**Kick-off: wheeled substation inspection robot**

Grid operators want switchyards checked daily without sending people in. We will build a small outdoor patrol robot with a camera head that reads gauges and finds hot joints. Volume: 100 a year.

**Ground and size**
- Paved routes and compacted gravel, ramps to 10°, 10 mm lips at trench covers. It must stay put on a ramp with the power off.
- Patrol speed 1 m/s. It must turn round in a 1.6 m aisle.
- At most 950 mm long, 700 mm wide, 850 mm high and 70 kg.

**Duty**
- 5 hours on a charge, 48 V supply, IP55, full sun, air to 40 °C.

**Cameras (fixed)**
- Zoom camera: 50 × 60 × 96 mm, 0.28 kg. Thermal imager: 44 × 52 × 86 mm, 0.22 kg; it needs a germanium window.
- Both look the same way: any bearing, with no limit on turns, and from 15° below level to 80° above.
- Any aim is reached within 5 s and held within 0.1°, also with the power off.

**Dock (existing)**
- Four sprung pins in a row across, 32 mm apart, press upward 100 mm above the ground and 80 mm in from the robot's rearmost face. Two carry 48 V at 10 A, two carry signals.

**People**
- Staff walk the yard. Touching anything ahead or behind must cut the drive, and a stop button must be reachable from above.

**Money and shop**
- Unit cost aim 15,000 euros, bought parts included. All tooling together: 20,000 euros.
- We are a small-batch machine builder with two fitters. Big units must be built and tried on the bench, then joined quickly.
- A fitter must reach fuse and plugs without taking the robot apart.

# The design

## What the yard does to 70 kg

I size everything at the mass limit: 70 × 9.81 = 687 N.

- **Ramp:** 687 × sin 10° = 119 N, plus 14 N of rolling drag on paving. Two driven wheels of 150 mm radius need 10 N m each. Holding still takes 8.9 N m each.
- **Lip:** with about seven tenths of the weight on the drive wheels (an estimate), each carries 240 N. Lifting it over 10 mm acts at 54 mm: 13 N m.
- **Shock:** nothing is sprung, so I allow 3 g.

## Turning in an aisle, aiming without a counterweight

| Choice | Taken | Alternative | Why it loses |
|---|---|---|---|
| Steering | two driven front wheels, two castors | four driven wheels that skid | scrubbing takes 0.7 × 687 × 0.25 = 120 N m, or about 17 N m at each of four wheels |
| | | steered front axle | at 45° lock on the same 507 mm wheelbase the front corner sweeps a 2.2 m circle |
| Wheel drive | motor in the hub | geared motor inboard | the 330 mm battery leaves 50 mm each side in a 431 mm bay; moving it aft costs grip |
| Cameras | a pod on each side of the tilt drive | one box in front of it | 2.4 kg × 9.81 × 0.129 m = 3.0 N m, over the drive's 2.5 |
| Head drive | worm gears | belts | pods sag when power goes, unless brakes are added |
| Shell | thermoformed | injection moulded | a mould for a shell 780 mm long would break the tooling limit |

The robot turns about the middle of its drive axle. Its farthest point, the rear bumper's corner, is 313 mm across and 622.5 mm back: a radius of 697 mm.

## Wheels that drive, hold and carry

Each 300 mm foam-filled tyre sits on a direct-drive motor of 12 N m rated and 36 N m peak. At 70 rpm it makes 1.1 m/s. The castors are 75 mm. On a 10 mm lip the pair needs about 190 N of push, or 14 N m a wheel, so lips use the peak torque briefly.

A power-off brake of 20 N m in each hub holds 2.2 times the ramp's torque. With the centre of mass estimated 140 mm behind the axle and 242 mm high, the castors lift at about 26 N m a wheel for a 61 kg robot. The drivers therefore stop at 18 N m in braking.

The axle is fixed and hollow, for the leads. At 3 g a wheel carries 720 N, 37 mm from the flange: 26.6 N m on a 28/10 mm section gives 13 MPa. The 6005 and 6204 bearings share the load at about 330 and 390 N.

## Holding a zoomed picture still

The shell would flex, so the head stands on a pedestal: two bent legs and a 7.94 mm top plate.

Both axes use a NEMA 17 stepper, a single-start worm and a 50-tooth wheel. The output is 0.22 N m × 50 × about 0.23 efficiency = 2.5 N m.

- **Pan** needs about 0.1 N m to accelerate and 0.3 N m with a 20 m/s wind on one pod, plus seal drag. It runs at 60°/s.
- **Tilt** needs 2.4 × 9.81 × 0.02 = 0.5 N m if the pods' centre lies 20 mm off the axis. It runs at 30°/s.

The worm's lead angle of 4.1° holds the aim without current. Each worm has its own bearings, so the motor's don't carry its thrust. The mesh is set by sliding the bracket, to an estimated 0.06° of play.

A 5.4 kg head at 3 g pushes with 159 N, 80 mm above the upper pan bearing. With bearings 32 mm apart, they carry about 560 and 400 N.

## Touch, and what the sonars must see

Safety edges run along both bumpers. They and the stop button cut all four drives through a safety relay, and the brakes close.

The front edge leads the apron by only 9 mm. At 0.05 m/s a touch stops within 7.8 mm. Full speed is therefore allowed only forward, with both sonars clear for a metre. From 1.1 m/s at 70 kg the brakes need 0.21 m on the level and 0.34 m down a 10° ramp, where 2 × 20 / 0.15 − 119 = 148 N slows the robot after 50 ms. A sonar can miss a leg that steps in, so a safety scanner rated for outdoor use must guard full speed through the relay, and free the drives without a hand on the reset button once the way is clear; its place, field and price are to be worked out. Reverse is held to 0.1 m/s: 11 mm of the rear rubber's 21.

## Rain outside, heat inside

The body is shut. Wheel wells are welded to the floor, and sponge strips close the shell's edge, deck and door. A fan stirs the air against the aluminium floor; 70 W should warm it by about 10 K. Membrane vents even out the pressure in body and head.

## How a hundred a year are made

| Pieces | Material | Process and what it asks |
|---|---|---|
| Lower shell, deck | ASA | thermoformed, routed; 3° draft on nose and flanks |
| Flank panels | ASA | thermoformed apart, as their recess would lock the shell on its tool |
| Shell blocks; deck ring, door, frame | ASA | milled; routed from sheet |
| Floor, side plates, wells, beam, sonar box, lugs | 5052-H32 | laser-cut, bent or rolled, welded |
| Frame tubes, bumper rails | 6063-T6 | sawn |
| Battery box, tray, pedestal, brackets, shields, rear panel | 5052-H32 | laser-cut, bent where needed |
| Rims, hub covers, carriers, pan barrel, sleeves | 6061-T6 | turned, seats in one chucking |
| Neck, worm brackets, head and pod plates | 6061-T6 | milled |
| Housing, pod tubes | 6063-T6 | extruded, milled |
| Axles; pan and tilt shafts | C45; stainless 303 | turned |
| Worms; worm wheels | 42CrMo4; phosphor bronze | turned, hardened, ground; hobbed, then run in as pairs |
| Contact block; contacts, sleeves | polycarbonate; copper | milled; cut and turned |

Motors, brakes, castors, bearings, battery, computer, drivers, switchgear and cameras are bought.

## Five hours from one pack

The pack holds 48 V × 30 Ah = 1,440 Wh, or 288 W for five hours. Electronics and released brakes take about 90 W, and the head drives' 24 V, 1.5 A supply at most 36 W; with converter loss, 140 W. Gravel at 8% drag and 1 m/s adds 55 W at the wheels, about 80 W from the pack.

## Leads through turning joints

A capsule slip ring of 18 circuits sits under the hollow pan shaft. Camera and lamp leads then pass through the hollow tilt shaft. Every lead between body and chassis ends near the tail door.

## Joining bench-built units

1. Weld the frame, then ream both axle holes in line.
2. Close and try the hub motors on the bench; bolt them on.
3. Fit castors, bumpers, switchgear, battery and tray.
4. Build pedestal, pan drive and deck as one; screw the shell to them. Lower this body over two guide pins and fix it with twelve screws.
5. Plug in through the tail door.
6. Set the finished head on with two screws and three plugs.

The main fuse, the charging fuse and the body's plugs are reached through the door. The battery and its own fuse need the body lifted off, which I accept for a part changed every few years. A fuse can blow any day, so the left flank needs a sealed hand hole and the pack a fuse socket clear of the pedestal leg; both places are to be worked out.

## Verdict against the brief

| Target | Verdict |
|---|---|
| 10° ramp, held unpowered | holding met: 20 N m against 8.9, and nose uphill, 119 N on braked wheels that carry about 430 N needs a grip of 0.28, where gravel gives about 0.5; climbing met on paving: 12 against 10; a gravel ramp takes about 13 at 70 kg, over the rating though within the peak of 36, so the motors' heat on long climbs is to be tested at the finished weight; the buyer must name the longest gravel ramp, and if it overheats them, motors rated above 13 N m are needed |
| 10 mm lip | to be tested; torque suffices |
| 1 m/s | speed met: 1.1 m/s, forward with sonars clear, but allowed only once the scanner guards it |
| 1.6 m aisle | met: 1.39 m |
| 950 × 700 × 850 mm | met: 820 × 626 × 767 |
| 70 kg | the pieces add up to about 61 kg, which leaves 9 kg for touch guards and scanner; to be weighed |
| 5 h at 48 V | to be tested; about 220 W against 288 |
| IP55, 40 °C in sun | to be tested |
| Fixed cameras, germanium window | met: blocks of 50 × 60 × 96 and 44 × 52 × 86 mm in pods of 83 × 90 × 132 mm inside; the thermal window is germanium |
| Any bearing, −15° to +80° | travel met: endless, −30° to +90° in use; view missed in part: the antennas cross some rearward views, so they must be moved or shortened, or the buyer agree to turn the robot; the deck cuts in beyond about 20° down, ahead |
| Any aim in 5 s | met: about 3.2 s of travel, which leaves 1.8 s for ramps |
| 0.1° hold | to be tested; 0.06° of play expected |
| Dock | places met: pads 32 mm apart, 101 mm high, 79.5 mm in; 10 A is to be tested, as the pins meet the pads' steel screw heads and their sockets; if these heat or catch, the screws must move off the pins' row |
| Touch cuts the drive | missed low down and high up: the bumpers span all 626 mm, as 570 would leave 28 mm bare on each side, but low things such as a foot pass under them (139 mm in front, 119 mm behind), and things that overhang them can meet shell or head first; guards must reach down as far as a ramp's foot allows (186 mm of overhang × tan 10° = 33 mm), with gaps for the sonars and the dock's pins, and touch strips must cover shell and head: heights, travel and the head's circuit through the slip ring are to be worked out |
| Stop button from above | met: it stands at the deck's rear edge, top at 488 mm. The pods sweep 184 mm round the pan axis, and its head begins at 211 mm; further forward, a pod's corner would hang as little as 4 mm above it |
| Bench-built units, quick joining | met: twelve screws for the body, two screws and three plugs for the head |
| Fuse and plugs within reach | met for main fuse, charging fuse and the body's plugs: eight door screws; missed for the battery's own fuse; not shown for the plugs on battery, computer, radio and switch, 400 to 580 mm in from the door, which the hand hole must reach too |
| 15,000 euros; 20,000 tooling | not costed, which must be done before release; thermoforming, flat sheet and shared head drives serve both, while scanner and touch guards add to the unit cost |

Other trade-offs: the castors are rigid, so only the tyres take up uneven paving; if a drive wheel loses its grip in the lip test, the castor beam must hang on a pivot. A worn pan mesh can be reset only with head and neck off.

The model that follows doesn't have the low guards, the touch strips, the scanner, or the battery fuse's hand hole and new socket yet. They hold up its release, and so do the test of long climbs, the antennas' place and the costing.

design.py (build123d, millimetres) builds the pieces and their assembly, and ends with product, the parts list, where each made piece names the folder of its shop programs. Its other words: bodies: what moves as one, the first standing still; joins: how the copies of a body hold; joints: a tree, each at 0 in the pose drawn; stops: copies that meet at the end of a range; couples: gears, screws, belts and cables; rolls: how it runs on the floor; cables: drawn only; order: each copy with the way it comes from, and how far; show: about six seconds of the product at work; along: threaded on before the wire is fixed; yearly: how many are made in a year; spec: the ratings, loads, sizes and flows of such a product; drives: what moves each axis; tools: tool points with their payload. Part 1 of 5:

FILE: design.py
"""Wheeled substation inspection robot: two hub-motor wheels, two castors, a pan-tilt head with two camera pods.

The origin lies on the floor under the drive axle; +x is the robot's left, +y its rear.
"""

import functools
import math

from build123d import *


def sin(angle):
    return math.sin(math.radians(angle))


def cos(angle):
    return math.cos(math.radians(angle))


def tan(angle):
    return math.tan(math.radians(angle))


def circle_of(r, count, start=0):
    return [(r * cos(start + 360 * k / count), r * sin(start + 360 * k / count)) for k in range(count)]


def corners_of(dx, dy, x=0, y=0):
    return [(x + i * dx / 2, y + j * dy / 2) for j in (-1, 1) for i in (-1, 1)]


SIDES = (1, -1)  # left, right

# ---- Threads and fits
PITCH = {3: 0.5, 4: 0.7, 5: 0.8, 6: 1.0, 8: 1.25}
TAP_DRILL = {3: 2.5, 4: 3.3, 5: 4.2, 6: 5.0, 8: 6.8}
CLEAR = {3: 3.4, 4: 4.5, 5: 5.5, 6: 6.6, 8: 9.0}
SINK = {3: 6.72, 4: 8.96, 5: 11.2}  # ISO 10642 heads
CLINCH = {3: 4.2, 4: 5.4, 5: 6.4}  # holes for self-clinching nuts and standoffs
LEAD_IN, SLIP, END_PLAY = 0.5, 0.04, 0.2
EDGE_BREAK = 0.3  # chamfer on the cut edges of frame plates and housing lid; the small sheet pieces outside are tumbled
# Only the ring of a bearing that turns is pressed; the one that stands slides into place
GRIP = 0.005  # on the radius: over on a turning shaft (k5, or m5 on the worm), under on a standing axle (h6)
SEAT_R = 46.98 / 2  # N7 in the hub covers, for 6005 and 6204
PAN_SEAT_R, TILT_SEAT_R, WORM_SEAT_R = (47.01 / 2, 37.01 / 2), 32.01 / 2, (18.01 / 2, 16.01 / 2)  # H7 for 6906 and 6805; 6804; 6701 and F688
CLIP_25 = (23.9, 1.3)  # DIN 471 groove: root, width
GASKET_T, GASKET_GAP, LIMITER_D = 1.5, 1.0, 5  # sponge, squeezed by a third: 60 N a screw, which bow the housing's lid by 0.01
BONDED_D, BONDED_T, BONDED_LIP = {5: (5.7, 7.4, 10), 6: (6.7, 8.2, 11)}, 1.0, 1.3  # bonded seals: bore, lip, ring
BONDED_WAY = 6  # leaves an M5 screw 0.5 of float
SPONGE, SPONGE_GROOVE = (6, 4), (6.35, 2.7)  # width, height: the strip is squeezed by a third

# ---- Lower shell and deck
WALL, SHELL_WALL = 3.0, 3.3  # of deck and flank panels, and of the lower shell
SKIRT_Z, HEM_Z, APRON_Z, LEDGE_Z, DECK_Z = 141.5, 144.5, 166, 382, 464
FLANK_X, FLANK_DRAFT = 261, 3
NOSE_Y, NOSE_DRAFT, NOSE_R = -130, 3, 58
TAIL_Y, TAIL_RAKE, TAIL_R = 590, 15, 28
LEDGE_R, ROOT_R = 8, 6
FENDER_Z, FENDER_R, FENDER_DRAFT, APRON_R = 160, 173, 3, 188
CREASE_X, LIP_X, LIP_R = 286, 313, 143
TROUGH_Z, TROUGH_X, TROUGH_SLOPE, TROUGH_FALL = 260, 200, 46, 15
RECESS = [(128, 331), (424, 337), (500, 162), (236, 158)]  # y, z on the flank
RECESS_FLOOR = [(400, 309, 12), (452, 190, 11)]  # y, z, depth of its two rear corners
RECESS_R, RECESS_FLANGE = 10, 11
HATCH = [(-172, -49), (172, -49), (194, 490), (-194, 490)]  # opening under the deck
HATCH_R, RING_T, DECK_SEAL_AT = 40, 8, 13
DECK_SCREW_PITCH = 75  # close, so that the thin ledge stays pressed on the seal between the screws
DECK_SIDE_ROW = [(181 + 3 * k, -10 + DECK_SCREW_PITCH * k) for k in range(7)]
DECK_SCREWS = [(s * x, y) for s in SIDES for x, y in ((40, -56), (120, -56), *DECK_SIDE_ROW, (150, 497), (50, 497))]
DOOR_Z, DOOR_WAY, DOOR_R, DOOR_T, DOOR_LAP, DOOR_SEAL_AT = 264, (270, 166), 20, 6, 24, 4  # service door in the tail
DOOR_FRAME_T = 10
DOOR_SCREWS = corners_of(282, 178) + [(0, s * 99) for s in SIDES] + [(s * 151, 0) for s in SIDES]
# z, front y, half width in front, half width behind
DECK_ROWS = [(LEDGE_Z, -84, 208, 248), (402, -72, 196, 246), (423, -60, 184, 239), (443, -48, 172, 224), (DECK_Z, -35, 160, 196)]
DECK_CORNER_R, DECK_EDGE_R, DECK_GAP = 48, 12, 0.8
SCOOP_FRONT, SCOOP_REAR, SCOOP_DRAFT, SCOOP_R = (202, -60), (228, 455), 6, 30
LENS_Z, LENS_D, LENS_T, LENS_HOLE = 294, 50, 3, 50
BEZEL_D, BEZEL_H, BEZEL_SEAT = 62, 9, 2  # the window lies sunk in its bezel
LENS_SCREWS = circle_of(21, 3, 90)
TAIL_SWITCHES, TAIL_SWITCH_Z, BUTTON_HOLE, BUTTON_L = [(190, 0), (-190, 0), (190, -45), (-190, -45)], 310, 22.3, 45  # across, down the tail
MAIN_SWITCH, RESET_BUTTON, RELEASE_BUTTON, SERVICE_SOCKET = TAIL_SWITCHES
ANTENNAS, ANTENNA_D, ANTENNA_L, ANTENNA_HOLE = [(165, 469), (-165, 469)], 20, 302, 16.5
ANTENNA_WASHER_T, ANTENNA_LIFT = 1.0, 0.8  # its rubber washer, free and squeezed
N_THREAD, N_PITCH, N_FLAT, N_LENGTH = 15.875, 25.4 / 24, 13.7, 20  # N bulkhead, 5/8-24 UNEF; 9 of it stay free for the plug
SATELLITE, SATELLITE_D, SATELLITE_H = (-100, 40), 50, 14  # antenna under the deck
PICKUP, PICKUP_D, PICKUP_H, MIC_D = (0, 46), 56, 15, 20
PICKUP_SCREWS, PICKUP_SEAT, PICKUP_R, MIC_Z = circle_of(18, 4), 5, 23, 3
PANEL_Y, PANEL_L, PANEL_W, PANEL_RIM_T, PANEL_T = 458, 184, 56, 3.04, 1.52
PANEL_SCREWS = corners_of(90, 34)
STOP, STOP_D, STOP_TOP, STOP_WAY = (0, 458), 30, 488, 36  # behind the pods, which sweep 184 round the pan axis

# ---- Frame
FRAME_Z, TUBE_H, TUBE_W, TUBE_WALL, TUBE_R = 108, 30, 20, 2, 1
SILL_X, SILL_FRONT, SILL_REAR = 260, 160, 583
FLOOR_T, FLOOR_FRONT, FLOOR_EAR = 3.04, -167.3, (275, 179)
UNDER_Z = FRAME_Z + TUBE_H
FLOOR_Z = UNDER_Z + FLOOR_T
INNER_X = SILL_X - TUBE_W
SIDE_X, SIDE_T, AXLE_Z = 222, 6.35, 150
BAY_X = SIDE_X - SIDE_T
FRONT_TUBE_Y = -42
WELL_R, WELL_T, WELL_W, WELL_ARC, SIDE_R = 165, 2.28, 56, 193, -FLOOR_FRONT  # about the fender's centre
ARCH_SEAL_X, ARCH_SEAL, FLOOR_SEAL_T = 265, (10, 6), 5
FLOOR_SEAL_Y = 171  # front of the floor seal's two ends, which press on the arch seals
SONAR_BOX_X, SONAR_BOX_Y, SONAR_BOX_Z, SONAR_BOX_T = 91, -166, 112, 2.28
SONAR_X, SONAR_Z, SONAR_D = 69, 125, 18
LUG_X, LUG_L, LUG_H, LUG_T, LUG_HOLE_Z, LUG_PITCH = 150, 44, 25, 9.53, 10, 22
BUMPER_L, BUMPER_H, BUMPER_D, RAIL_D, RAIL_BACK, BUMPER_LEAD_X = 616, 25, 30, 9, 3, 195  # with its caps, as wide as the shell
EDGE_R, EDGE_CHANNEL, EDGE_CAP_T = 7, 10.4, 5
FLOOR_REAR, CAP_T = SILL_REAR + LUG_T, 2  # floor and sills back the rear bumper; floor and wheel wells the front one
SILL_END = FLOOR_REAR - CAP_T
BUMPER_SCREWS = [s * LUG_X + k * LUG_PITCH / 2 for s in SIDES for k in (-1, 1)]
CASTOR_X, CASTOR_Y, TRAIL, CASTOR_D, CASTOR_W = 200, 470, 37, 75, 30
CASTOR_HOLES, CASTOR_PLATE_T = (60, 80), 3  # plate 80 x 100
BEAM_W, BEAM_T = 104, 12.7
BLOCK_W, BLOCK_H, BLOCK_TOE, BOND = 24, 25, 7, 0.1
FLANK_BLOCKS, FLANK_BLOCK_X = (196, 540), 229
TAIL_BLOCKS, TAIL_BLOCK_Y = (175, -175), 552
APRON_SCREWS, APRON_BLOCK_Y = (105, -105), -152
SHELL_SCREWS = [(s * FLANK_BLOCK_X, y) for s in SIDES for y in FLANK_BLOCKS] + [(x, TAIL_BLOCK_Y) for x in TAIL_BLOCKS] + [(x, APRON_BLOCK_Y) for x in APRON_SCREWS]
# The pedestal alone places the body. The shell's edge rides on pairs of rubber bushes, which give 1.5 sideways and 0.8 in height
BUSH_HOLE, BUSH_D, BUSH_T, BUSH_GAP, BUSH_BORE, BUSH_WASHER_T = 13, 18, 3, 2.5, 7, 1
BLOCK_Z = FLOOR_Z + BUSH_GAP
# Each lead that enters the body is sealed and gripped by a gland: three in the floor, one in the front bumper's rail
GLANDS, GLAND_HOLE, GLAND_LEAD = [(SONAR_X, -95), (-SONAR_X, -95), (-BUMPER_LEAD_X, 531)], 8.2, 3
GLAND_THREAD, GLAND_PITCH, GLAND_STUB, GLAND_ACROSS, GLAND_H, GLAND_NUT_T = 8, 1, 6, 11, 14, 2.5
GROMMET_HOLE, GROMMET_BORE = 8, 3.5  # in the rear cross tube, outside the body

# ---- Hub motor, along z from the side plate's outer face
TYRE_D, TYRE_W, TYRE_MID, TYRE_SHOULDER, TREAD_BLOCKS, TREAD_DEPTH = 300, 68, 47, 22, 44, 4
RIM_R, BEAD_R, BEAD_STRETCH, COVER_R = 93, 177.8 / 2, 1.9, 85.5  # two-piece 7 inch rim: the inner cover is its loose flange
RIM_WELL_R, RIM_WELLS = 78, [(33, 44), (50, 61)]  # they lighten it
HUB_IN, RIM_IN, RIM_OUT, HUB_OUT = 13, 17.5, 77, 81
MAGNET_D, MAGNET_Z, RIM_BORE = 148, (23, 50), 144
STATOR_D, STATOR_BORE, STATOR_Z = 131, 92, (24, 49)
COVER_SCREWS, BRAKE_DISC_SCREWS = circle_of(79.5, 8, 30), circle_of(59, 8)
AXLE_FLANGE_D, AXLE_FLANGE_T, AXLE_BORE, AXLE_END = 76, 10, 10, 73.5
AXLE_PILOT, AXLE_PILOT_L = 16, 7  # wholly above the floor, whose weld runs on unbroken below it; it fills the side plate's hole
AXLE_SCREWS = [(22, 18), (-22, 18), (-12, -26), (12, -26)]  # above and below the floor; they fit one way only
# Both bearings are pressed home, and two shims are picked for each hub. The first leaves the wheel 0.05 of end play at most.
# The second, in steps of 0.08, sets the brake's gap to between 0.22 and 0.3 with the wheel pulled outward
BEARING_SHIM, BRAKE_SHIM_T = (37, 46.9, 0.5), 0.91  # DIN 988, under the outboard bearing's outer ring
INNER_BEARING_Z, OUTER_BEARING_Z, HUB_BOSS_D = 21, 57, 56  # 6005 and 6204
OUTER_SEAT_Z = OUTER_BEARING_Z + 14 + BEARING_SHIM[2]
AXLE_D, CARRIER_Z, CARRIER_END, CARRIER_HUB_D, WEB_Z = 25, 33, 54, 42, (47, 53)
AXLE_GROOVE = (CARRIER_END, CARRIER_END + CLIP_25[1])
KEY_W, KEY_H, KEY_L, KEY_Z, KEY_SEAT = 8, 7, 20, 43.5, 8.5  # DIN 6885 A 8 x 7; the carrier is bonded too, at 3 MPa under peak torque
LEAD_SLOT_W, LEAD_SLOT_Z = 7, (34, 47)
BRAKE_SCREWS, BRAKE_LEAD, STATOR_POST_X = circle_of(35.5, 4, 45), (0, -35.5), -35
WHEEL_READER_SCREWS = [(-7, 27), (7, 27)]
COVER_STEP = 2
BRAKE_BORE, BRAKE_D, BRAKE_GAP, ARMATURE_T, ARMATURE_LAND = 60, 108, 0.3, 3.5, (76, 1)  # the land is riveted to the diaphragm: diameter, height
DIAPHRAGM_T, DIAPHRAGM_RING, SPOKE_W, SPOKES = 0.5, (110, 130, 5), 6, 8  # its tapped ring: bore, diameter, height

# ---- Battery and electronics
BATTERY, BATTERY_Y = (330, 190, 150), 55
SOCKETS_Z, POWER_SOCKET_X, CHARGE_SOCKET_X, SIGNAL_SOCKET_X = 80, 143, -145, -35  # on the battery's rear face
PACK_FUSE_X, PACK_FUSE = 105, (20, 40)  # thread, depth
LEAD_POST_X, LEAD_POSTS_Y, LEAD_PITCH, POWER_LEAD = 160, (205, 384), 10, 4  # they hold the battery's leads 25 beside the left leg's way down
BOX_T, BOX_PLAY, BOX_FOOT, BOX_LIP, PAD_T, PAD_GAP = 2.28, 1, 26, 32, 6, 4
BOX_H = BATTERY[2] + PAD_GAP + BOX_T
BOX_SCREWS = corners_of(366, 130)
MOUNTS, MOUNT_H = corners_of(290, 150), 15
TRAY_L, TRAY_W, TRAY_T, TRAY_LIP = 350, 200, 2.28, 16
TRAY_Z = FLOOR_Z + BOX_H + MOUNT_H
# centre, size, screw places
COMPUTER = ((-52, 0), (150, 140, 52), corners_of(80, 156))
RADIO = ((85, 45), (84, 62, 28), [(-50, 0), (50, 0)])
SWITCH = ((85, -42), (84, 62, 26), [(-50, 0), (50, 0)])
DRIVER = ((180, 300), (72, 120, 34), corners_of(44, 136))
EAR_T, SOCKET_L, SOCKET_Z = 2, 5, 16
# The body is shut: a fan stirs its air against the aluminium floor (70 W warm it by about 10 K), and a membrane evens out the pressure
FAN, FAN_SCREWS, FAN_LIFT = (0, 240), corners_of(71.5, 71.5), 15  # 80 mm fan
BREATHER, BREATHER_D, BREATHER_HOLE, BREATHER_L = (0, -105), 12, 12.3, 10
MAIN_BOARD, MAIN_BOARD_SIZE, MAIN_BOARD_SCREWS = (0, 356), (150, 100), corners_of(140, 90)
AXIS_BOARD_SIZE, AXIS_BOARD_SCREWS, BOARD_T, STANDOFF_L = (40, 96), corners_of(31, 87), 1.6, 12
# middle of each keyed plug on its board
MAIN_PLUGS = {"right brake": (-60, -40), "right sonar": (-47, -40), "battery": (-30, -40), "computer": (-11, -40), "fan": (6, -40), "switch": (19, -40), "radio": (32, -40),
              "left sonar": (47, -40), "left brake": (60, -40), "right driver": (-56, 40), "supply": (-36, 39), "safety": (0, 40), "pan": (21, 40), "head": (38, 40),
              "left driver": (56, 40), "dock": (64, 22), "drives": (-19, 40), "cameras": (-65, 18), "release": (63, 8), "rescue": (65, -4)}
AXIS_PLUGS = {"supply": (0, -42), "encoder": (0, 42), "motor": (-11, 27), "left lamp": (13, 31), "right lamp": (13, 22)}
DIN_Y, DIN_L, DIN_H, DIN_SCREWS = 480, 420, 7.5, (-200, 200)  # EN 60715 rail 35 x 7.5
# x on the rail, width, length, height
RETURN, FUSE, CONTACTOR, SAFETY_RELAY, CONVERTER = (83, 12, 70, 60), (66, 18, 80, 62), (34, 36, 86, 66), (0, 22.5, 99, 108), (-39.5, 55, 90, 58)
PRECHARGE, SHUNT, PATCH, CHARGE_FUSE, CHARGE_DIODE = (104, 22.5, 86, 66), (154, 50, 96, 110), (-116, 72, 70, 120), (-161.5, 18, 80, 62), (-182.5, 22.5, 86, 66)
SERVICE_TERMINAL = (-73.5, 12, 70, 60)
PATCH_WAYS, PATCH_PITCH = ("zoom camera", "thermal camera", "microphone", "nose camera", "satellite", "left antenna", "right antenna"), 10
CONTACT_Y, CONTACT_BLOCK, CONTACT_X, CONTACT, CONTACT_T = 543, (170, 34, 38), (-48, -16, 16, 48), (24, 28), 4.76
CONTACT_SCREWS, CONTACT_SEAT, CONTACT_SINK, NUT_T, TAG = (-75, 75), 5.5, 15, 4.7, (0.8, 8.5, 12)  # ring terminal: sheet, offset and height of its barrel
POST_HOLE, POST_TOP, CONTACT_WASHER_T = 10, 4, 1.2  # a copper sleeve carries the current and the screw's pull through the block
LEG_X, LEG_Y, LEG_L, LEG_T, LEG_FLANGE = 100, 265, 160, 3.04, 28
LEG_HOLE_X, LEG_HOLES_Y = 17, (-60, 60)
GUIDE_D, GUIDE_H, GUIDE_HOLE = 8, 24, 8.6

# ---- Worm drive of both head axes: the wheel at the origin, the mounting face above it
MODULE, TEETH, WORM_D, PRESSURE_ANGLE, BACKLASH = 1, 50, 14, 20, 0.02  # 0.06 degrees of play at the head
HELIX = math.degrees(math.asin(MODULE / WORM_D))
WORM_LEAD = math.pi * MODULE / cos(HELIX)
WHEEL_D = TEETH * MODULE / cos(HELIX)
WORM_X, MOUNT_Z = (WHEEL_D + WORM_D) / 2, 24
WHEEL_FACE, WHEEL_HUB_D, WHEEL_HUB_Z, WHEEL_NOSE_Z, WHEEL_SET_Z = 10, 32, 16, 17, 8.5
# The worm runs in two bearings of its own; an Oldham coupling joins it to the motor, and takes up 0.3 of offset
WORM_HALF, WORM_ROOT_W, WORM_BEARING_Z, WORM_FLANGE = 9, 0.67, 17, (18, 1.1)  # the F688's flange takes the thrust both ways
WORM_SHOULDER_R, WORM_GROOVE = 5, (6, 0.8)  # DIN 6799
WORM_BUTT, WORM_NEAR_Z, WORM_COLLAR, WORM_BORE = -18.5, (-18, -14), (13.5, 1), (5.8, -8)  # 6701; the motor's shaft ends free in the bore
COUPLING_D, COUPLING_HUB_Z, COUPLING_PLAY, TENON_W, TENON_H = 15, (-26.7, -22.2), 0.1, 3, 2
MOTOR_Y, MOTOR_W, MOTOR_L, MOTOR_SCREWS = -29, 42.3, 38, corners_of(31, 31)  # NEMA 17
MOTOR_PILOT, FLANGE_SEAT_D, FLANGE_SEAT_L = (22.05, 2.5), 18.5, 1  # the flange stands 0.1 proud, so that the keeper clamps it
BRACKET_W, BRACKET_BACK, BRACKET_HALF, BRACKET_WALL = 20, 2, 20, 5
TROUGH_L, TROUGH_W, TROUGH_R = 30, 20, 4.5  # the worm runs in a pocket that is packed with gear grease and open toward the wheel only
# The bracket's screws float by 0.5, to set the mesh. In service a key reaches the pan's through the deck's opening once head and neck are off;
# the tilt's have hexagon heads, which an open spanner reaches between housing and right pod
BRACKET_SCREWS, BRACKET_THREAD, PAN_BRACKET_SEAT, TILT_BRACKET_SEAT = [(38, -16), (38, 14)], 10.5, (11, 3), (11, BONDED_T)
KEEPER_SCREWS, KEEPER_T = [(0, 12), (0, -12)], 1.52
READER_SCREWS = [(-44, -6), (-44, 6)]
SHAFT_D, SHAFT_BORE, SHAFT_FLAT = 20, 12, 9

# ---- Pan axis
PAN_Y = 232
TOP_PLATE, TOP_PLATE_T = (102, -64, 208), 7.94  # half width, front and rear from the pan axis
TOP_EAR, EAR_STEP = (180, 222, 252), (148, 3)  # x, front and rear of the ears that carry the antennas; from this x they are this thin
TOP_Z = DECK_Z - WALL
PAN_WHEEL_Z = TOP_Z - TOP_PLATE_T - MOUNT_Z
BARREL_D, BARREL_FLANGE_D, BARREL_FLANGE_T, BARREL_FLAT, BARREL_Z = 54, 78, 6.5, 31, (455, 497)
BARREL_SCREWS, PAN_LOW_BEARING_Z = circle_of(33, 4, 45), 457  # 6805 below, 6906 above
PAN_SPRING = (32, 36.5, 2)  # wave spring on the lower bearing's floating ring: bore, diameter, fitted height
BARREL_CLIP_Z = PAN_LOW_BEARING_Z + 7 + PAN_SPRING[2]
BARREL_GROOVE, PAN_GROOVE = (BARREL_CLIP_Z, BARREL_CLIP_Z + 1.6), (PAN_LOW_BEARING_Z - CLIP_25[1], PAN_LOW_BEARING_Z)  # DIN 472, DIN 471
PAN_FLANGE_D, PAN_FOOT_Z, PAN_SCREWS = 50, 408, [(2.2, 20), (2.2, -20)]  # a driver reaches them between tilt motor, shaft and board
SLIP_T, SLIP_W, SLIP_WEB_X, SLIP_SHELF_Z, SLIP_ROTOR = 3.04, 48, 44, 406, (7.8, 9)
SLIP_SCREWS, SLIP_FOOT_SCREWS = circle_of(17.5, 3, 180), [(60, -14), (60, 14)]
PAN_BOARD_Y = 85
BASE, BASE_H, BASE_CHAMFER, NECK, NECK_H, NECK_R = (136, 108), 16, 3, (102, 92), 42, 8
NECK_SCREWS, NECK_SEAT, NECK_HOLE, DECK_OPENING = corners_of(117, 76), (12, 7.5), 80, 90
NECK_CORD, NECK_GROOVE, NECK_LAND = 2.5, (3.175, 2), 2  # O-ring, squeezed by a fifth

# ---- Head
HOUSING, HOUSING_Z, HOUSING_WALLS, HOUSING_R, COVER_T = (112, 116), (509, 626), (8, 4), 4, 5
HOUSING_SCREWS = [(s * 52, y) for s in SIDES for y in (-48, 48)]
HOUSING_L = HOUSING_Z[1] - HOUSING_Z[0] - 2 * (COVER_T + GASKET_GAP)
HOUSING_FOOT = HOUSING_Z[0] + COVER_T + GASKET_GAP
TILT_Z, TILT_RANGE, TILT_BOARD_X = 582, (-33, 93), 27.3  # from stop to stop; the controller keeps 3 degrees off each
STOP_PIN, STOP_PIN_HOLE, STOP_PIN_R, STOP_PIN_PROUD = (5, 14), 4.98, 33, 8  # dowels between housing and pods
COUPLER, COUPLER_X, COUPLER_Z = (22, 10, 16), 15, 576  # on the housing's rear wall
HEAD_VENT_X, HEAD_VENT_Z = -22, 548  # membrane vent in that wall, for housing and pods
TILT_WHEEL_X = MOUNT_Z + HOUSING_WALLS[0] - HOUSING[0] / 2
SLEEVE_D, SLEEVE_FLANGE_D, SLEEVE_FLANGE_T, SLEEVE_L, SLEEVE_SCREWS = 38, 56, 3, 15, circle_of(23.5, 3, 90)
TILT_SHAFT_L, TILT_COLLAR_D, TILT_SLOT = 150, 23, (0, 30, 10)
POD_X, POD_Z, POD, POD_L, POD_R, POD_WALLS = 113, 574, (92, 96), 142, 4, (6, 3)
POD_TUBE_L = POD_L - 2 * (COVER_T + GASKET_GAP)
POD_SCREWS, POD_BOSS = corners_of(81, 85), 9.5
POD_HUB_D, POD_HUB_T, POD_SPIGOT_D, POD_HUB_SCREWS = 46, 7.5, 26, circle_of(17.5, 3, 270)
WINDOW_D, WINDOW_T, WINDOW_Z, APERTURE, APERTURE_BEVEL = 52, 3, -7, 46, 1.5
LAMP_D, ZOOM_LAMPS, THERMAL_LAMPS = 13, [(-28, 35), (28, 35)], [(0, 33)]
SHIELD_T, SHIELD_DROP, SHIELD_PEAK, SHIELD_SCREWS = 1.21, 16, 8, (-45, 45)
SLED_T, SLED_W, SLED_L, SLED_H, CAMERA_DROP = 3.04, 50, 112, 40, 30
SLED_SCREWS, CAMERA_SCREWS = [(-15, -12), (15, -12)], [(0, -25), (0, 15)]
CAMERA_PLUG = (8, 4)  # it passes the bore and slot of both shafts


# ---- Sketches and features that many pieces use


def outline(points, r=0):
    """A face through (x, y) or (x, y, corner radius)."""
    face = Face(Wire.make_polygon([p[:2] for p in points]))
    face = face if face.normal_at().Z > 0 else -face
    for p in points:
        if radius := p[2] if len(p) > 2 else r:
            face = face.fillet_2d(radius, [min(face.vertices(), key=lambda v: math.dist((v.X, v.Y), p[:2]))])
    return face


def oblong(length, width, r=0, x=0, y=0):
    a, b, c, d = corners_of(length, width, x, y)
    return outline([a, b, d, c], r)


def grown(face, by):
    return Face(face.outer_wire().offset_2d(by))


def band(face, start, width):
    """A ring round a face, from `start` outside its edge."""
    return Face(grown(face, start + width).outer_wire(), [grown(face, start).outer_wire()])


def lathe(points):
    """The half section through (radius, z), for a revolve about Z."""
    return Plane.XZ * outline(points)


def strip(points, t, r):
    """The section of a sheet bent at right angles: t thick to the left of the line through points."""
    ways = [(Vector(b) - Vector(a)).normalized() for a, b in zip(points, points[1:])]
    lefts = [Vector(-w.Y, w.X) * t for w in ways]
    near, far = [], []
    for k, p in enumerate(points):
        turn = ways[k - 1].cross(ways[k]).Z if 0 < k < len(ways) else 0
        q = Vector(p) + (lefts[k - 1] + lefts[k] if turn else lefts[min(k, len(ways) - 1)])
        near.append((*p, turn and (r + t if turn > 0 else r)))
        far.append((q.X, q.Y, turn and (r if turn > 0 else r + t)))
    return outline(near + far[::-1])


def block(x0, x1, y0, y1, z0, z1, mode=Mode.ADD):
    with Locations((x0, y0, z0)):
        Box(x1 - x0, y1 - y0, z1 - z0, align=Align.MIN, mode=mode)


def boss(d, z0, z1, points=((0, 0),), on=Plane.XY, mode=Mode.ADD):
    with Locations(*[on * Pos(x, y, z0) for x, y in points]):
        Cylinder(d / 2, z1 - z0, align=(Align.CENTER, Align.CENTER, Align.MIN), mode=mode)


def holes(on, points, d, depth):
    """Holes from the plane `on` into the piece."""
    boss(d, -depth, 0, points, on, Mode.SUBTRACT)


def tapped(on, points, size, depth):
    """Blind threads, drilled three pitches deeper."""
    holes(on, points, size, depth)
    holes(on, points, TAP_DRILL[size], depth + 3 * PITCH[size])


def countersunk(on, points, size, depth):
    with Locations(*[on * Pos(x, y) for x, y in points]):
        CounterSinkHole(CLEAR[size] / 2, SINK[size] / 2, depth, 90)


def up(z):
    return Plane.XY.offset(z)


def down(z):
    """Looks down at height z; its y is the piece's -y."""
    return Plane((0, 0, z), x_dir=(1, 0, 0), z_dir=(0, 0, -1))


def flipped(points):
    return [(x, -y) for x, y in points]


def shifted(points, x, y):
    return [(x + u, y + v) for u, v in points]


def unit_screws(unit, side=1):
    (x, y), _, screws = unit
    return shifted(screws, side * x, y)


# ---- Skin


def flank(z, inset=0):
    return FLANK_X - (z - SKIRT_Z) * tan(FLANK_DRAFT) - inset / cos(FLANK_DRAFT)


def nose(z, inset=0):
    return NOSE_Y + (z - LEDGE_Z) * tan(NOSE_DRAFT) + inset / cos(NOSE_DRAFT)


def tail(z, inset=0):
    return TAIL_Y - (z - SKIRT_Z) * tan(TAIL_RAKE) - inset / cos(TAIL_RAKE)


NOSE_FACE = Plane((0, nose(LENS_Z), LENS_Z), x_dir=(1, 0, 0), z_dir=(0, -cos(NOSE_DRAFT), sin(NOSE_DRAFT)))
TAIL_FACE, DOOR_FACE = (Plane((0, tail(z), z), x_dir=(1, 0, 0), z_dir=(0, cos(TAIL_RAKE), sin(TAIL_RAKE))) for z in (TAIL_SWITCH_Z, DOOR_Z))
FLANK_FACES = [Plane((s * flank(0, SHELL_WALL), 0, 0), x_dir=(0, s, 0), z_dir=(s * cos(FLANK_DRAFT), 0, sin(FLANK_DRAFT))) for s in SIDES]


def creases(part, least):
    """The edges at which two faces meet at more than `least` degrees."""
    faces = {}
    for face in part.faces():
        for edge in face.edges():
            faces.setdefault(edge, []).append(face)
    return [e for e, f in faces.items() if len(f) == 2 and f[0].normal_at(e @ 0.5).get_angle(f[1].normal_at(e @ 0.5)) > least]


def tub(inset):
    low, high = ([(i * flank(z, inset), y(z, inset), z) for i, y in ((-1, nose), (1, nose), (1, tail), (-1, tail))] for z in (70, LEDGE_Z - inset))
    sides = [[low[k - 1], low[k], high[k], high[k - 1]] for k in range(4)]
    with BuildPart() as p:
        add(Solid(Shell([Face(Wire.make_polygon(f)) for f in (low[::-1], high, *sides)])).fix())
        fillet([e for e in creases(p.part, 45) if 100 < e.center().Z < 300 and e.center().Y < 0], NOSE_R - inset)
        fillet([e for e in creases(p.part, 45) if 100 < e.center().Z < 300], TAIL_R - inset)
        fillet(p.edges().group_by(Axis.Z)[-1], LEDGE_R - inset)
    return p.part


def fenders(inset):
    """Both fenders and the crowned apron between them, with the trough under the nose."""
    bevel = math.degrees(math.atan2(FENDER_R - LIP_R, LIP_X - CREASE_X))
    crown = math.degrees(2 * math.atan2(APRON_R - FENDER_R, CREASE_X))
    shift, mean = inset / cos((bevel - crown) / 2), (bevel + crown) / 2
    crease = (CREASE_X - shift * sin(mean), FENDER_R - shift * cos(mean))
    end_x = LIP_X + 22 - inset
    end = (end_x, crease[1] - (end_x - crease[0]) * tan(bevel))
    with BuildSketch(up(FENDER_Z)) as profile:
        with BuildLine():
            ThreePointArc((-crease[0], crease[1]), (0, APRON_R - inset), crease)
            Polyline(crease, end, (end_x, 0), (-end_x, 0), (-end_x, end[1]), (-crease[0], crease[1]))
        make_face()
        fillet([v for v in profile.vertices() if abs(v.X) < CREASE_X + 1], 10 - inset)
    axle, half = Axis((0, 0, FENDER_Z), (1, 0, 0)), profile.sketch.face()
    floor = Plane((0, NOSE_Y, TROUGH_Z), x_dir=(1, 0, 0), z_dir=(0, -cos(TROUGH_FALL), -sin(TROUGH_FALL)))
    foot, rise = TROUGH_X + inset * tan(TROUGH_SLOPE / 2), 130
    brim = foot + rise / tan(TROUGH_SLOPE)
    with BuildPart() as p:
        revolve(half.rotate(axle, FENDER_DRAFT), axle, 180 - 2 * FENDER_DRAFT)
        for way, turn in ((1, FENDER_DRAFT), (-1, 180 - FENDER_DRAFT)):
            extrude(half.rotate(axle, turn), 80, dir=(0, way * sin(FENDER_DRAFT), -cos(FENDER_DRAFT)))
        block(-end_x, end_x, -30, 30, 80, FENDER_Z + 20)
        trough = outline([(-foot, -inset, 14 + inset), (foot, -inset, 14 + inset), (brim, rise - inset), (-brim, rise - inset)])
        extrude(floor * trough, 180, both=True, mode=Mode.SUBTRACT)
        split(bisect_by=up(100))
        fillet([e for e in creases(p.part, 12) if e.center().Z > 200 and abs(e.center().X) < CREASE_X], 8 - inset)
    return p.part


@functools.cache
def lower_body(inset):
    with BuildPart() as p:
        add([tub(inset), fenders(inset)])
        fillet([e for e in creases(p.part, 12) if e.center().Z > 120 and abs(e.center().X) < CREASE_X], ROOT_R + inset)
    return p.part


def cabin(inset, past):
    rows, rings = DECK_ROWS, []
    for k, row in enumerate(rows):
        a, b = rows[max(k - 1, 0)], rows[min(k + 1, len(rows) - 1)]
        rate = [(v - u) / (b[0] - a[0]) for u, v in zip(a, b)]
        lift = -past if k == 0 else -inset if row is rows[-1] else 0
        z, y, front, rear = (v + r * lift for v, r in zip(row, rate))
        _, y_in, front_in, rear_in = (inset * math.hypot(1, r) for r in rate)
        half = [(front - front_in, y + y_in, DECK_CORNER_R - inset), (rear - rear_in, tail(z, inset), TAIL_R - inset)]
        rings.append(up(z) * outline(half + [(-u, v, r) for u, v, r in half[::-1]]))
    with BuildPart() as p:
        loft(rings)
        fillet(p.faces().sort_by(Axis.Z)[-1].edges(), DECK_EDGE_R - inset)
    return p.part


def scoop(inset):
    (x0, y0), (x1, y1) = SCOOP_FRONT, SCOOP_REAR
    wall = Vector(y1 - y0, x0 - x1, 0).normalized() * cos(SCOOP_DRAFT) + Vector(0, 0, sin(SCOOP_DRAFT))
    planes = [((x0, y0, LEDGE_Z), wall), ((0, 0, LEDGE_Z - 7), Vector(0, 0, 1)), ((x1, y1 + 8, 430), Vector(0.45, -0.85, 0.28).normalized())]
    with BuildPart() as p:
        block(150, 350, -200, 700, 330, 530)
        for point, normal in planes:
            split(bisect_by=Plane(Vector(point) - normal * inset, z_dir=normal))
        fillet([e for e in p.edges() if e.center().X < 349 and e.center().Z < 529 and e.center().Y > -199], SCOOP_R + inset)
    return p.part


@functools.cache
def deck_body(inset):
    with BuildPart() as p:
        add(cabin(inset, 6))
        add([scoop(inset), scoop(inset).mirror(Plane.YZ)], mode=Mode.SUBTRACT)
        fillet([e for e in creases(p.part, 5) if e.center().Z > LEDGE_Z - 2], 5 - inset)
    return p.part


def door_cut():
    """The tail's opening as seen from behind: x, z."""
    return oblong(DOOR_WAY[0], DOOR_WAY[1] * cos(TAIL_RAKE), DOOR_R, y=DOOR_Z)


def make_lower_shell():
    with BuildPart() as p:
        add(lower_body(0))
        add(lower_body(SHELL_WALL), mode=Mode.SUBTRACT)
        block(-LIP_X, LIP_X, -300, 700, HEM_Z, LEDGE_Z + 1, Mode.INTERSECT)
        block(-LIP_X - 1, LIP_X + 1, -300, 0, 0, APRON_Z, Mode.SUBTRACT)
        extrude(up(LEDGE_Z) * hatch(), 2 * SHELL_WALL, both=True, mode=Mode.SUBTRACT)
        extrude(Plane.YZ * outline(RECESS, RECESS_R), LIP_X, both=True, mode=Mode.SUBTRACT)
        holes(NOSE_FACE.offset(1), [(0, 0)], LENS_HOLE, 2 * SHELL_WALL)
        holes(TAIL_FACE.offset(1), TAIL_SWITCHES, BUTTON_HOLE, 2 * SHELL_WALL)
        extrude(Plane.XZ.offset(-TAIL_Y) * door_cut(), 100, mode=Mode.SUBTRACT)
        holes(DOOR_FACE.offset(1), DOOR_SCREWS, CLEAR[4], 2 * SHELL_WALL)
        holes(up(LEDGE_Z + 1), DECK_SCREWS, CLEAR[4], 2 * SHELL_WALL)
    return p.part


def deck_holes():
    """Diameter and places of each kind of hole in the deck."""
    return [
        (DECK_OPENING, [(0, PAN_Y)]),
        (STOP_WAY, [STOP]),
        (ANTENNA_HOLE, ANTENNAS),
        (12, [PICKUP]),
        (CLEAR[6], shifted(NECK_SCREWS, 0, PAN_Y)),
        (CLEAR[4], shifted(PANEL_SCREWS, 0, PANEL_Y)),
        (CLEAR[3], shifted(PICKUP_SCREWS, *PICKUP)),
    ]


def make_deck():
    with BuildPart() as p:
        add(deck_body(0))
        split(bisect_by=up(LEDGE_Z + DECK_GAP))
        add(deck_body(WALL), mode=Mode.SUBTRACT)
        for d, points in deck_holes():
            holes(up(DECK_Z + 1), points, d, 2 * WALL)
    return p.part


SMALL_INSERT_HOLE = (5, 7)  # for an M4 heat-set insert


def hatch():
    return outline(HATCH, HATCH_R)


def door_way():
    return oblong(*DOOR_WAY, DOOR_R)


def deck_ring_outline():
    z = LEDGE_Z + RING_T + 0.3
    return section(deck_body(WALL), up(z)).face().moved(Pos(Z=-z))


def make_deck_ring():
    """Bonded inside the deck with a gap-filling adhesive, and screwed down on the ledge from below"""
    with BuildPart() as p:
        extrude(deck_ring_outline(), RING_T, dir=(0, 0, 1))
        extrude(hatch(), RING_T, mode=Mode.SUBTRACT)
        extrude(band(hatch(), DECK_SEAL_AT, SPONGE_GROOVE[0]), SPONGE_GROOVE[1], dir=(0, 0, 1), mode=Mode.SUBTRACT)
        holes(up(RING_T), DECK_SCREWS, SMALL_INSERT_HOLE[0], RING_T)
    return p.part


def make_door():
    with BuildPart() as p:
        extrude(grown(door_way(), DOOR_LAP), DOOR_T, dir=(0, 0, 1))
        extrude(band(door_way(), DOOR_SEAL_AT, SPONGE_GROOVE[0]), SPONGE_GROOVE[1], dir=(0, 0, 1), mode=Mode.SUBTRACT)
        countersunk(up(DOOR_T), DOOR_SCREWS, 4, DOOR_T)
    return p.part


def make_door_frame():
    """Bonded inside the tail, which lies on z = 0. Its holes are blind, as they lie outside the seal."""
    with BuildPart() as p:
        extrude(band(door_way(), 2, DOOR_LAP - 2), DOOR_FRAME_T, dir=(0, 0, -1))
        holes(up(0), DOOR_SCREWS, *SMALL_INSERT_HOLE)
    return p.part


def sponge(face, start):
    """A sponge strip stuck in a groove round a face; what stands below z = 0 is squeezed away."""
    (width, height), (room, depth) = SPONGE, SPONGE_GROOVE
    with BuildPart() as p:
        extrude(up(depth) * band(face, start + (room - width) / 2, width), height, dir=(0, 0, -1))
    return p.part


def make_floor_seal():
    """Sponge strip on the floor, under the shell's edge from one wheel arch to the other."""
    x, y, w, rear = FLOOR_EAR[0], FLOOR_SEAL_Y, SPONGE[0], tail(HEM_Z, 0.5)
    outer, inner = [(x, y + w), (SILL_X, y + w, 4), (SILL_X, rear, TAIL_R)], [(SILL_X - w, rear - w, TAIL_R - w), (SILL_X - w, y, w + 4), (x, y)]
    across = lambda points: [(-u, *rest) for u, *rest in points[::-1]]
    with BuildPart() as p:
        extrude(outline(outer + across(outer) + across(inner) + inner), FLOOR_SEAL_T)
    return p.part


def make_apron_seal():
    """Sponge strip under the apron's edge; the front bumper presses it."""
    width, height = SPONGE
    with BuildPart() as p:
        with BuildSketch():
            with Locations((0, CROWN_R - APRON_R)):
                Circle(CROWN_R - 0.5)
                Circle(CROWN_R - 0.5 - width, mode=Mode.SUBTRACT)
            Rectangle(2 * ARCH_SEAL_X, 2 * APRON_R, mode=Mode.INTERSECT)
        extrude(amount=height)
    return p.part


def dish(inset):
    """The recess of the left flank, sunk below z = 0."""
    rim = [Vector(y, z, 0) for y, z in RECESS]
    high, low = (Vector(y, z, -depth) for y, z, depth in RECESS_FLOOR)
    with BuildPart() as p:
        block(20, 620, 80, 420, -40, 14)
        for a, b, c in ((rim[0], high, rim[3]), (rim[0], rim[1], high), (rim[1], rim[2], high), (rim[2], rim[3], low)):
            normal = (b - a).cross(c - a).normalized()
            normal *= math.copysign(1, normal.Z)
            split(bisect_by=Plane(a - normal * inset, z_dir=normal))
        fillet([e for e in p.edges() if e.center().Z < 13.9 and 21 < e.center().X < 619 and 81 < e.center().Y < 419], 18 + inset)
        block(20, 620, 80, 420, -inset, 20)
    return p.part


def flank_panel_outline():
    return grown(outline(RECESS, RECESS_R), RECESS_FLANGE)


@functools.cache
def make_left_flank_panel():
    """The recess would lock the shell on its forming tool, so it is a bonded panel"""
    with BuildPart() as p:
        add(dish(WALL))
        add(dish(0), mode=Mode.SUBTRACT)
        extrude(flank_panel_outline(), 30, both=True, mode=Mode.INTERSECT)
    return p.part


def make_right_flank_panel():
    with BuildPart() as p:
        add(mirror(make_left_flank_panel(), Plane.YZ, mode=Mode.PRIVATE))
    return p.part


INSERT_HOLE = (6, 11)  # for an M5 heat-set insert


def shell_block(side):
    """Bonded inside the shell, which lies toward +x, in a jig that is set from the deck's top; takes an insert from below"""
    with BuildPart() as p:
        extrude(Plane.XZ * side, BLOCK_W / 2, both=True)
        holes(down(0), [(0, 0)], *INSERT_HOLE)
    return p.part


def leaning_side(reach, lean):
    """Its toe is cut back over the floor's seal."""
    return outline([(-9, 0), (reach - BLOCK_TOE, 0), (reach - BLOCK_TOE * tan(lean), BLOCK_TOE), (reach - BLOCK_H * tan(lean), BLOCK_H), (reach - 14, BLOCK_H), (-9, 14)])


def flank_block_side():
    return leaning_side(flank(BLOCK_Z, SHELL_WALL + BOND) - FLANK_BLOCK_X, FLANK_DRAFT)


def tail_block_side():
    return leaning_side(tail(BLOCK_Z, SHELL_WALL + BOND) - TAIL_BLOCK_Y, TAIL_RAKE)


CROWN_R = (CREASE_X**2 + (APRON_R - FENDER_R) ** 2) / (2 * (APRON_R - FENDER_R))
APRON_TURN = math.degrees(math.asin(APRON_SCREWS[0] / CROWN_R))


def apron_block_side():
    """Reaches over the bumper to the apron's arc."""
    foot, r = APRON_Z + 0.5 - BLOCK_Z, APRON_R - CROWN_R * (1 - cos(APRON_TURN)) - SHELL_WALL - BOND
    with BuildSketch() as side:
        add(outline([(-9, 0), (11, 0), (11, foot, 6), (45, foot), (45, 2 * BLOCK_H), (18, 2 * BLOCK_H), (-9, 14)]))
        with Locations((APRON_BLOCK_Y, FENDER_Z - BLOCK_Z)):
            Circle(r, mode=Mode.INTERSECT)
    return side.sketch.face()


def make_flank_block():
    return shell_block(flank_block_side())


def make_tail_block():
    return shell_block(tail_block_side())


def make_apron_block():
    return shell_block(apron_block_side())


def make_shell_bush():
    """Its flange lies on z = 0, and is squeezed by a sixth."""
    with BuildPart() as p:
        boss(BUSH_D, 0, BUSH_T)
        boss(BUSH_HOLE, -1.4, 0)
        holes(up(BUSH_T), [(0, 0)], BUSH_BORE, 2 * BUSH_T)
    return p.part


def make_shell_sleeve():
    """Carries the screw's pull through both bushes to the insert."""
    length = FLOOR_T + 2 * BUSH_GAP
    with BuildPart() as p:
        boss(BUSH_D, -BUSH_WASHER_T, 0)
        boss(BUSH_BORE, 0, length)
        holes(up(length), [(0, 0)], 5.3, length + BUSH_WASHER_T)
    return p.part


def bezel_profile():
    r, spigot, back = LENS_D / 2 + 0.1, LENS_HOLE / 2 - 0.3, 0.3 - SHELL_WALL
    return [(16, back), (spigot - LEAD_IN, back), (spigot, back + LEAD_IN), (spigot, 0), (BEZEL_D / 2, 0), (BEZEL_D / 2, BEZEL_H - 1.5),
            (BEZEL_D / 2 - 1.5, BEZEL_H), (r + 2, BEZEL_H), (r, BEZEL_SEAT + LENS_T), (r, BEZEL_SEAT), (16, BEZEL_SEAT)]


def make_nose_bezel():
    with BuildPart() as p:
        revolve(lathe(bezel_profile()))
        holes(up(BEZEL_SEAT), LENS_SCREWS, 3, BEZEL_SEAT + SHELL_WALL)
    return p.part


def dome_profile():
    """Its third and fourth points are joined by an arc."""
    seat = MIC_D / 2 + 0.15
    return [(6, 0), (PICKUP_D / 2, 0), (PICKUP_D / 2, 2), (seat + 1, PICKUP_H), (seat, PICKUP_H), (seat, MIC_Z), (6, MIC_Z)]


def make_pickup_dome():
    points = dome_profile()
    with BuildPart() as p:
        with BuildSketch(Plane.XZ):
            with BuildLine():
                Polyline(points[3:] + points[:3])
                RadiusArc(*points[2:4], -PICKUP_R)
            make_face()
        revolve()
        holes(up(PICKUP_H), PICKUP_SCREWS, 8, PICKUP_H - PICKUP_SEAT)
        holes(up(PICKUP_SEAT), PICKUP_SCREWS, CLEAR[3], PICKUP_SEAT)
    return p.part


def make_panel_rim():
    with BuildPart() as p:
        extrude(oblong(PANEL_L + 4, PANEL_W + 4, 8), PANEL_RIM_T)
        holes(up(PANEL_RIM_T), [(STOP[0], STOP[1] - PANEL_Y)], STOP_WAY, PANEL_RIM_T)
        holes(up(PANEL_RIM_T), PANEL_SCREWS, CLEAR[4], PANEL_RIM_T)
    return p.part


def make_rear_panel():
    with BuildPart() as p:
        extrude(oblong(PANEL_L, PANEL_W, 6), PANEL_T)
        holes(up(PANEL_T), [(STOP[0], STOP[1] - PANEL_Y)], BUTTON_HOLE, PANEL_T)
        holes(up(PANEL_T), PANEL_SCREWS, CLEAR[4], PANEL_T)
    return p.part


# ---- Frame


def frame_tube(length):
    """Rectangular tube along x, standing on z = 0."""
    with BuildPart() as p:
        extrude(Plane.YZ * oblong(TUBE_W, TUBE_H, TUBE_R, y=TUBE_H / 2), length / 2, both=True)
        extrude(Plane.YZ * oblong(TUBE_W - 2 * TUBE_WALL, TUBE_H - 2 * TUBE_WALL, y=TUBE_H / 2), length / 2, both=True, mode=Mode.SUBTRACT)
    return p.part


def make_sill():
    return frame_tube(SILL_END - SILL_FRONT)


def make_front_tube():
    return frame_tube(2 * BAY_X)


CROSS_TUBE_WAY = (-BUMPER_LEAD_X, 23)  # x, z: the rear edge's lead, and a vent for welding


def make_cross_tube():
    with BuildPart() as p:
        add(frame_tube(2 * INNER_X))
        holes(Plane.XZ.offset(TUBE_W / 2), [CROSS_TUBE_WAY], GROMMET_HOLE, TUBE_W)
    return p.part


def floor_nuts():
    """Clinch nuts under the floor, by thread."""
    small = unit_screws(DRIVER) + unit_screws(DRIVER, -1) + shifted(FAN_SCREWS, *FAN) + [(x, DIN_Y) for x in DIN_SCREWS] + LEAD_POSTS
    return {5: shifted(BOX_SCREWS, 0, BATTERY_Y) + GUIDE_PINS, 4: small}


LEG_FEET = [(s * (LEG_X + LEG_HOLE_X), LEG_Y + y) for s in SIDES for y in LEG_HOLES_Y]
GUIDE_PINS = [(s * (LEG_X + LEG_HOLE_X), LEG_Y) for s in SIDES]
LEAD_POSTS = [(LEAD_POST_X, y) for y in LEAD_POSTS_Y]


def make_floor():
    half = [(BAY_X, FLOOR_FRONT), (BAY_X, SILL_FRONT), (FLOOR_EAR[0], SILL_FRONT, 4), (*FLOOR_EAR, 4), (SILL_X, FLOOR_EAR[1], 4), (SILL_X, FLOOR_REAR)]
    top = up(FLOOR_T)
    with BuildPart() as p:
        extrude(outline(half + [(-x, *rest) for x, *rest in half[::-1]]), FLOOR_T)
        for size, points in floor_nuts().items():
            holes(top, points, CLINCH[size], FLOOR_T)
        holes(top, [(x, CONTACT_Y) for x in CONTACT_SCREWS], CLINCH[5], FLOOR_T)
        holes(top, shifted(MAIN_BOARD_SCREWS, *MAIN_BOARD), CLINCH[3], FLOOR_T)
        holes(top, LEG_FEET, BONDED_WAY, FLOOR_T)
        holes(top, SHELL_SCREWS, BUSH_HOLE, FLOOR_T)
        holes(top, GLANDS, GLAND_HOLE, FLOOR_T)
        holes(top, [BREATHER], BREATHER_HOLE, FLOOR_T)
        with BuildSketch():
            with Locations((0, CONTACT_Y)):
                RectangleRounded(CONTACT_X[-1] - CONTACT_X[0] + 24, 25, 6)
            with Locations(*[(s * LUG_X, FLOOR_REAR) for s in SIDES]):
                Rectangle(LUG_L + 0.4, 2 * (FLOOR_REAR - SILL_REAR))
        extrude(amount=FLOOR_T, mode=Mode.SUBTRACT)
    return p.part


def make_side_plate():
    """The axle at the origin, +x rearward."""
    foot, floor, centre = FRAME_Z - AXLE_Z, FLOOR_Z - AXLE_Z, FENDER_Z - AXLE_Z
    with BuildPart() as p:
        with BuildSketch():
            with BuildLine():
                ThreePointArc((SIDE_R, centre), (0, centre + SIDE_R), (-SIDE_R, centre))
                Polyline((-SIDE_R, centre), (-SIDE_R, floor - FLOOR_T), (FRONT_TUBE_Y - TUBE_W, foot), (SILL_FRONT, foot), (SILL_FRONT, floor), (SIDE_R, floor), (SIDE_R, centre))
            make_face()
        extrude(amount=SIDE_T)
        holes(up(SIDE_T), [(0, 0)], AXLE_PILOT, SIDE_T)
        holes(up(SIDE_T), AXLE_SCREWS, CLEAR[8], SIDE_T)
    return p.part

def make_wheel_well():
    with BuildPart() as p:
        revolve(lathe([(WELL_R, 0), (WELL_R + WELL_T, 0), (WELL_R + WELL_T, WELL_W), (WELL_R, WELL_W)]), revolution_arc=WELL_ARC)
    return p.part


def make_arch_seal():
    """Sponge strip round the wheel well, from the floor to the top of the front bumper; the fender presses it."""
    (width, t), r = ARCH_SEAL, WELL_R + WELL_T
    with BuildPart() as p:
        revolve(lathe([(r, 0), (r + t, 0), (r + t, width), (r, width)]), revolution_arc=(WELL_ARC + 180) / 2 - 1.1)
    return p.part


def make_castor_beam():
    with BuildPart() as p:
        extrude(oblong(2 * INNER_X, BEAM_W), BEAM_T)
        for s in SIDES:
            extrude(oblong(132, BEAM_W - 44, 16, s * 76), BEAM_T, mode=Mode.SUBTRACT)
            holes(up(BEAM_T), corners_of(*CASTOR_HOLES, s * CASTOR_X), 8, BEAM_T)
    return p.part


def make_sonar_box():
    x, back = SONAR_BOX_X, FRONT_TUBE_Y - TUBE_W / 2 - SONAR_BOX_Y
    with BuildPart() as p:
        extrude(strip([(-x, back), (-x, 0), (x, 0), (x, back)], SONAR_BOX_T, SONAR_BOX_T), UNDER_Z - SONAR_BOX_Z)
        holes(Plane.XZ, [(s * SONAR_X, SONAR_Z - SONAR_BOX_Z) for s in SIDES], SONAR_D + 0.3, SONAR_BOX_T)
    return p.part


LUG_HOLES = [(s * LUG_PITCH / 2, 0) for s in SIDES]


def make_bumper_lug():
    with BuildPart() as p:
        extrude(oblong(LUG_L, LUG_H, y=LUG_H / 2 - LUG_HOLE_Z), LUG_T)
        holes(up(LUG_T), LUG_HOLES, 5, LUG_T)
    return p.part


def rail_section():
    """C-rail for a 25 mm safety edge: height, depth."""
    half = [(BUMPER_H / 2, 0), (BUMPER_H / 2, RAIL_D), (7, RAIL_D), (7, RAIL_D - 2), (BUMPER_H / 2 - 2, RAIL_D - 2), (BUMPER_H / 2 - 2, RAIL_BACK)]
    return half + [(-y, z) for y, z in half[::-1]]


def make_bumper_rail():
    with BuildPart() as p:
        extrude(Plane.YZ * outline(rail_section()), BUMPER_L / 2, both=True)
        holes(up(RAIL_BACK), [(x, 0) for x in BUMPER_SCREWS], CLEAR[5], RAIL_BACK)
        holes(up(RAIL_BACK), [(-BUMPER_LEAD_X, 0)], GLAND_THREAD, RAIL_BACK)
    return p.part


def make_safety_edge():
    """Its foot is 0.2 thicker than the rail's slot."""
    half = [(EDGE_CHANNEL / 2, RAIL_D - 2), (EDGE_CHANNEL / 2, RAIL_BACK), (BUMPER_H / 2 - 2, RAIL_BACK), (BUMPER_H / 2 - 2, RAIL_D - 1.8), (7, RAIL_D - 1.8), (7, RAIL_D), (BUMPER_H / 2, RAIL_D), (BUMPER_H / 2, BUMPER_D, EDGE_R)]
    with BuildPart() as p:
        extrude(Plane.YZ * outline(half + [(-y, *rest) for y, *rest in half[::-1]]), BUMPER_L / 2, both=True)
    return p.part


def make_edge_cap():
    """Closes edge and rail, whose ends lie on x = 0; its tongue sits in the edge's channel."""
    y = BUMPER_H / 2
    with BuildPart() as p:
        extrude(Plane.YZ * outline([(-y, 0, 3), (y, 0, 3), (y, BUMPER_D, EDGE_R), (-y, BUMPER_D, EDGE_R)]), EDGE_CAP_T, dir=(1, 0, 0))
        fillet(p.edges().group_by(Axis.X)[-1], 2.5)
        block(-8, 0, -EDGE_CHANNEL / 2, EDGE_CHANNEL / 2, RAIL_BACK, RAIL_D - 2)
    return p.part
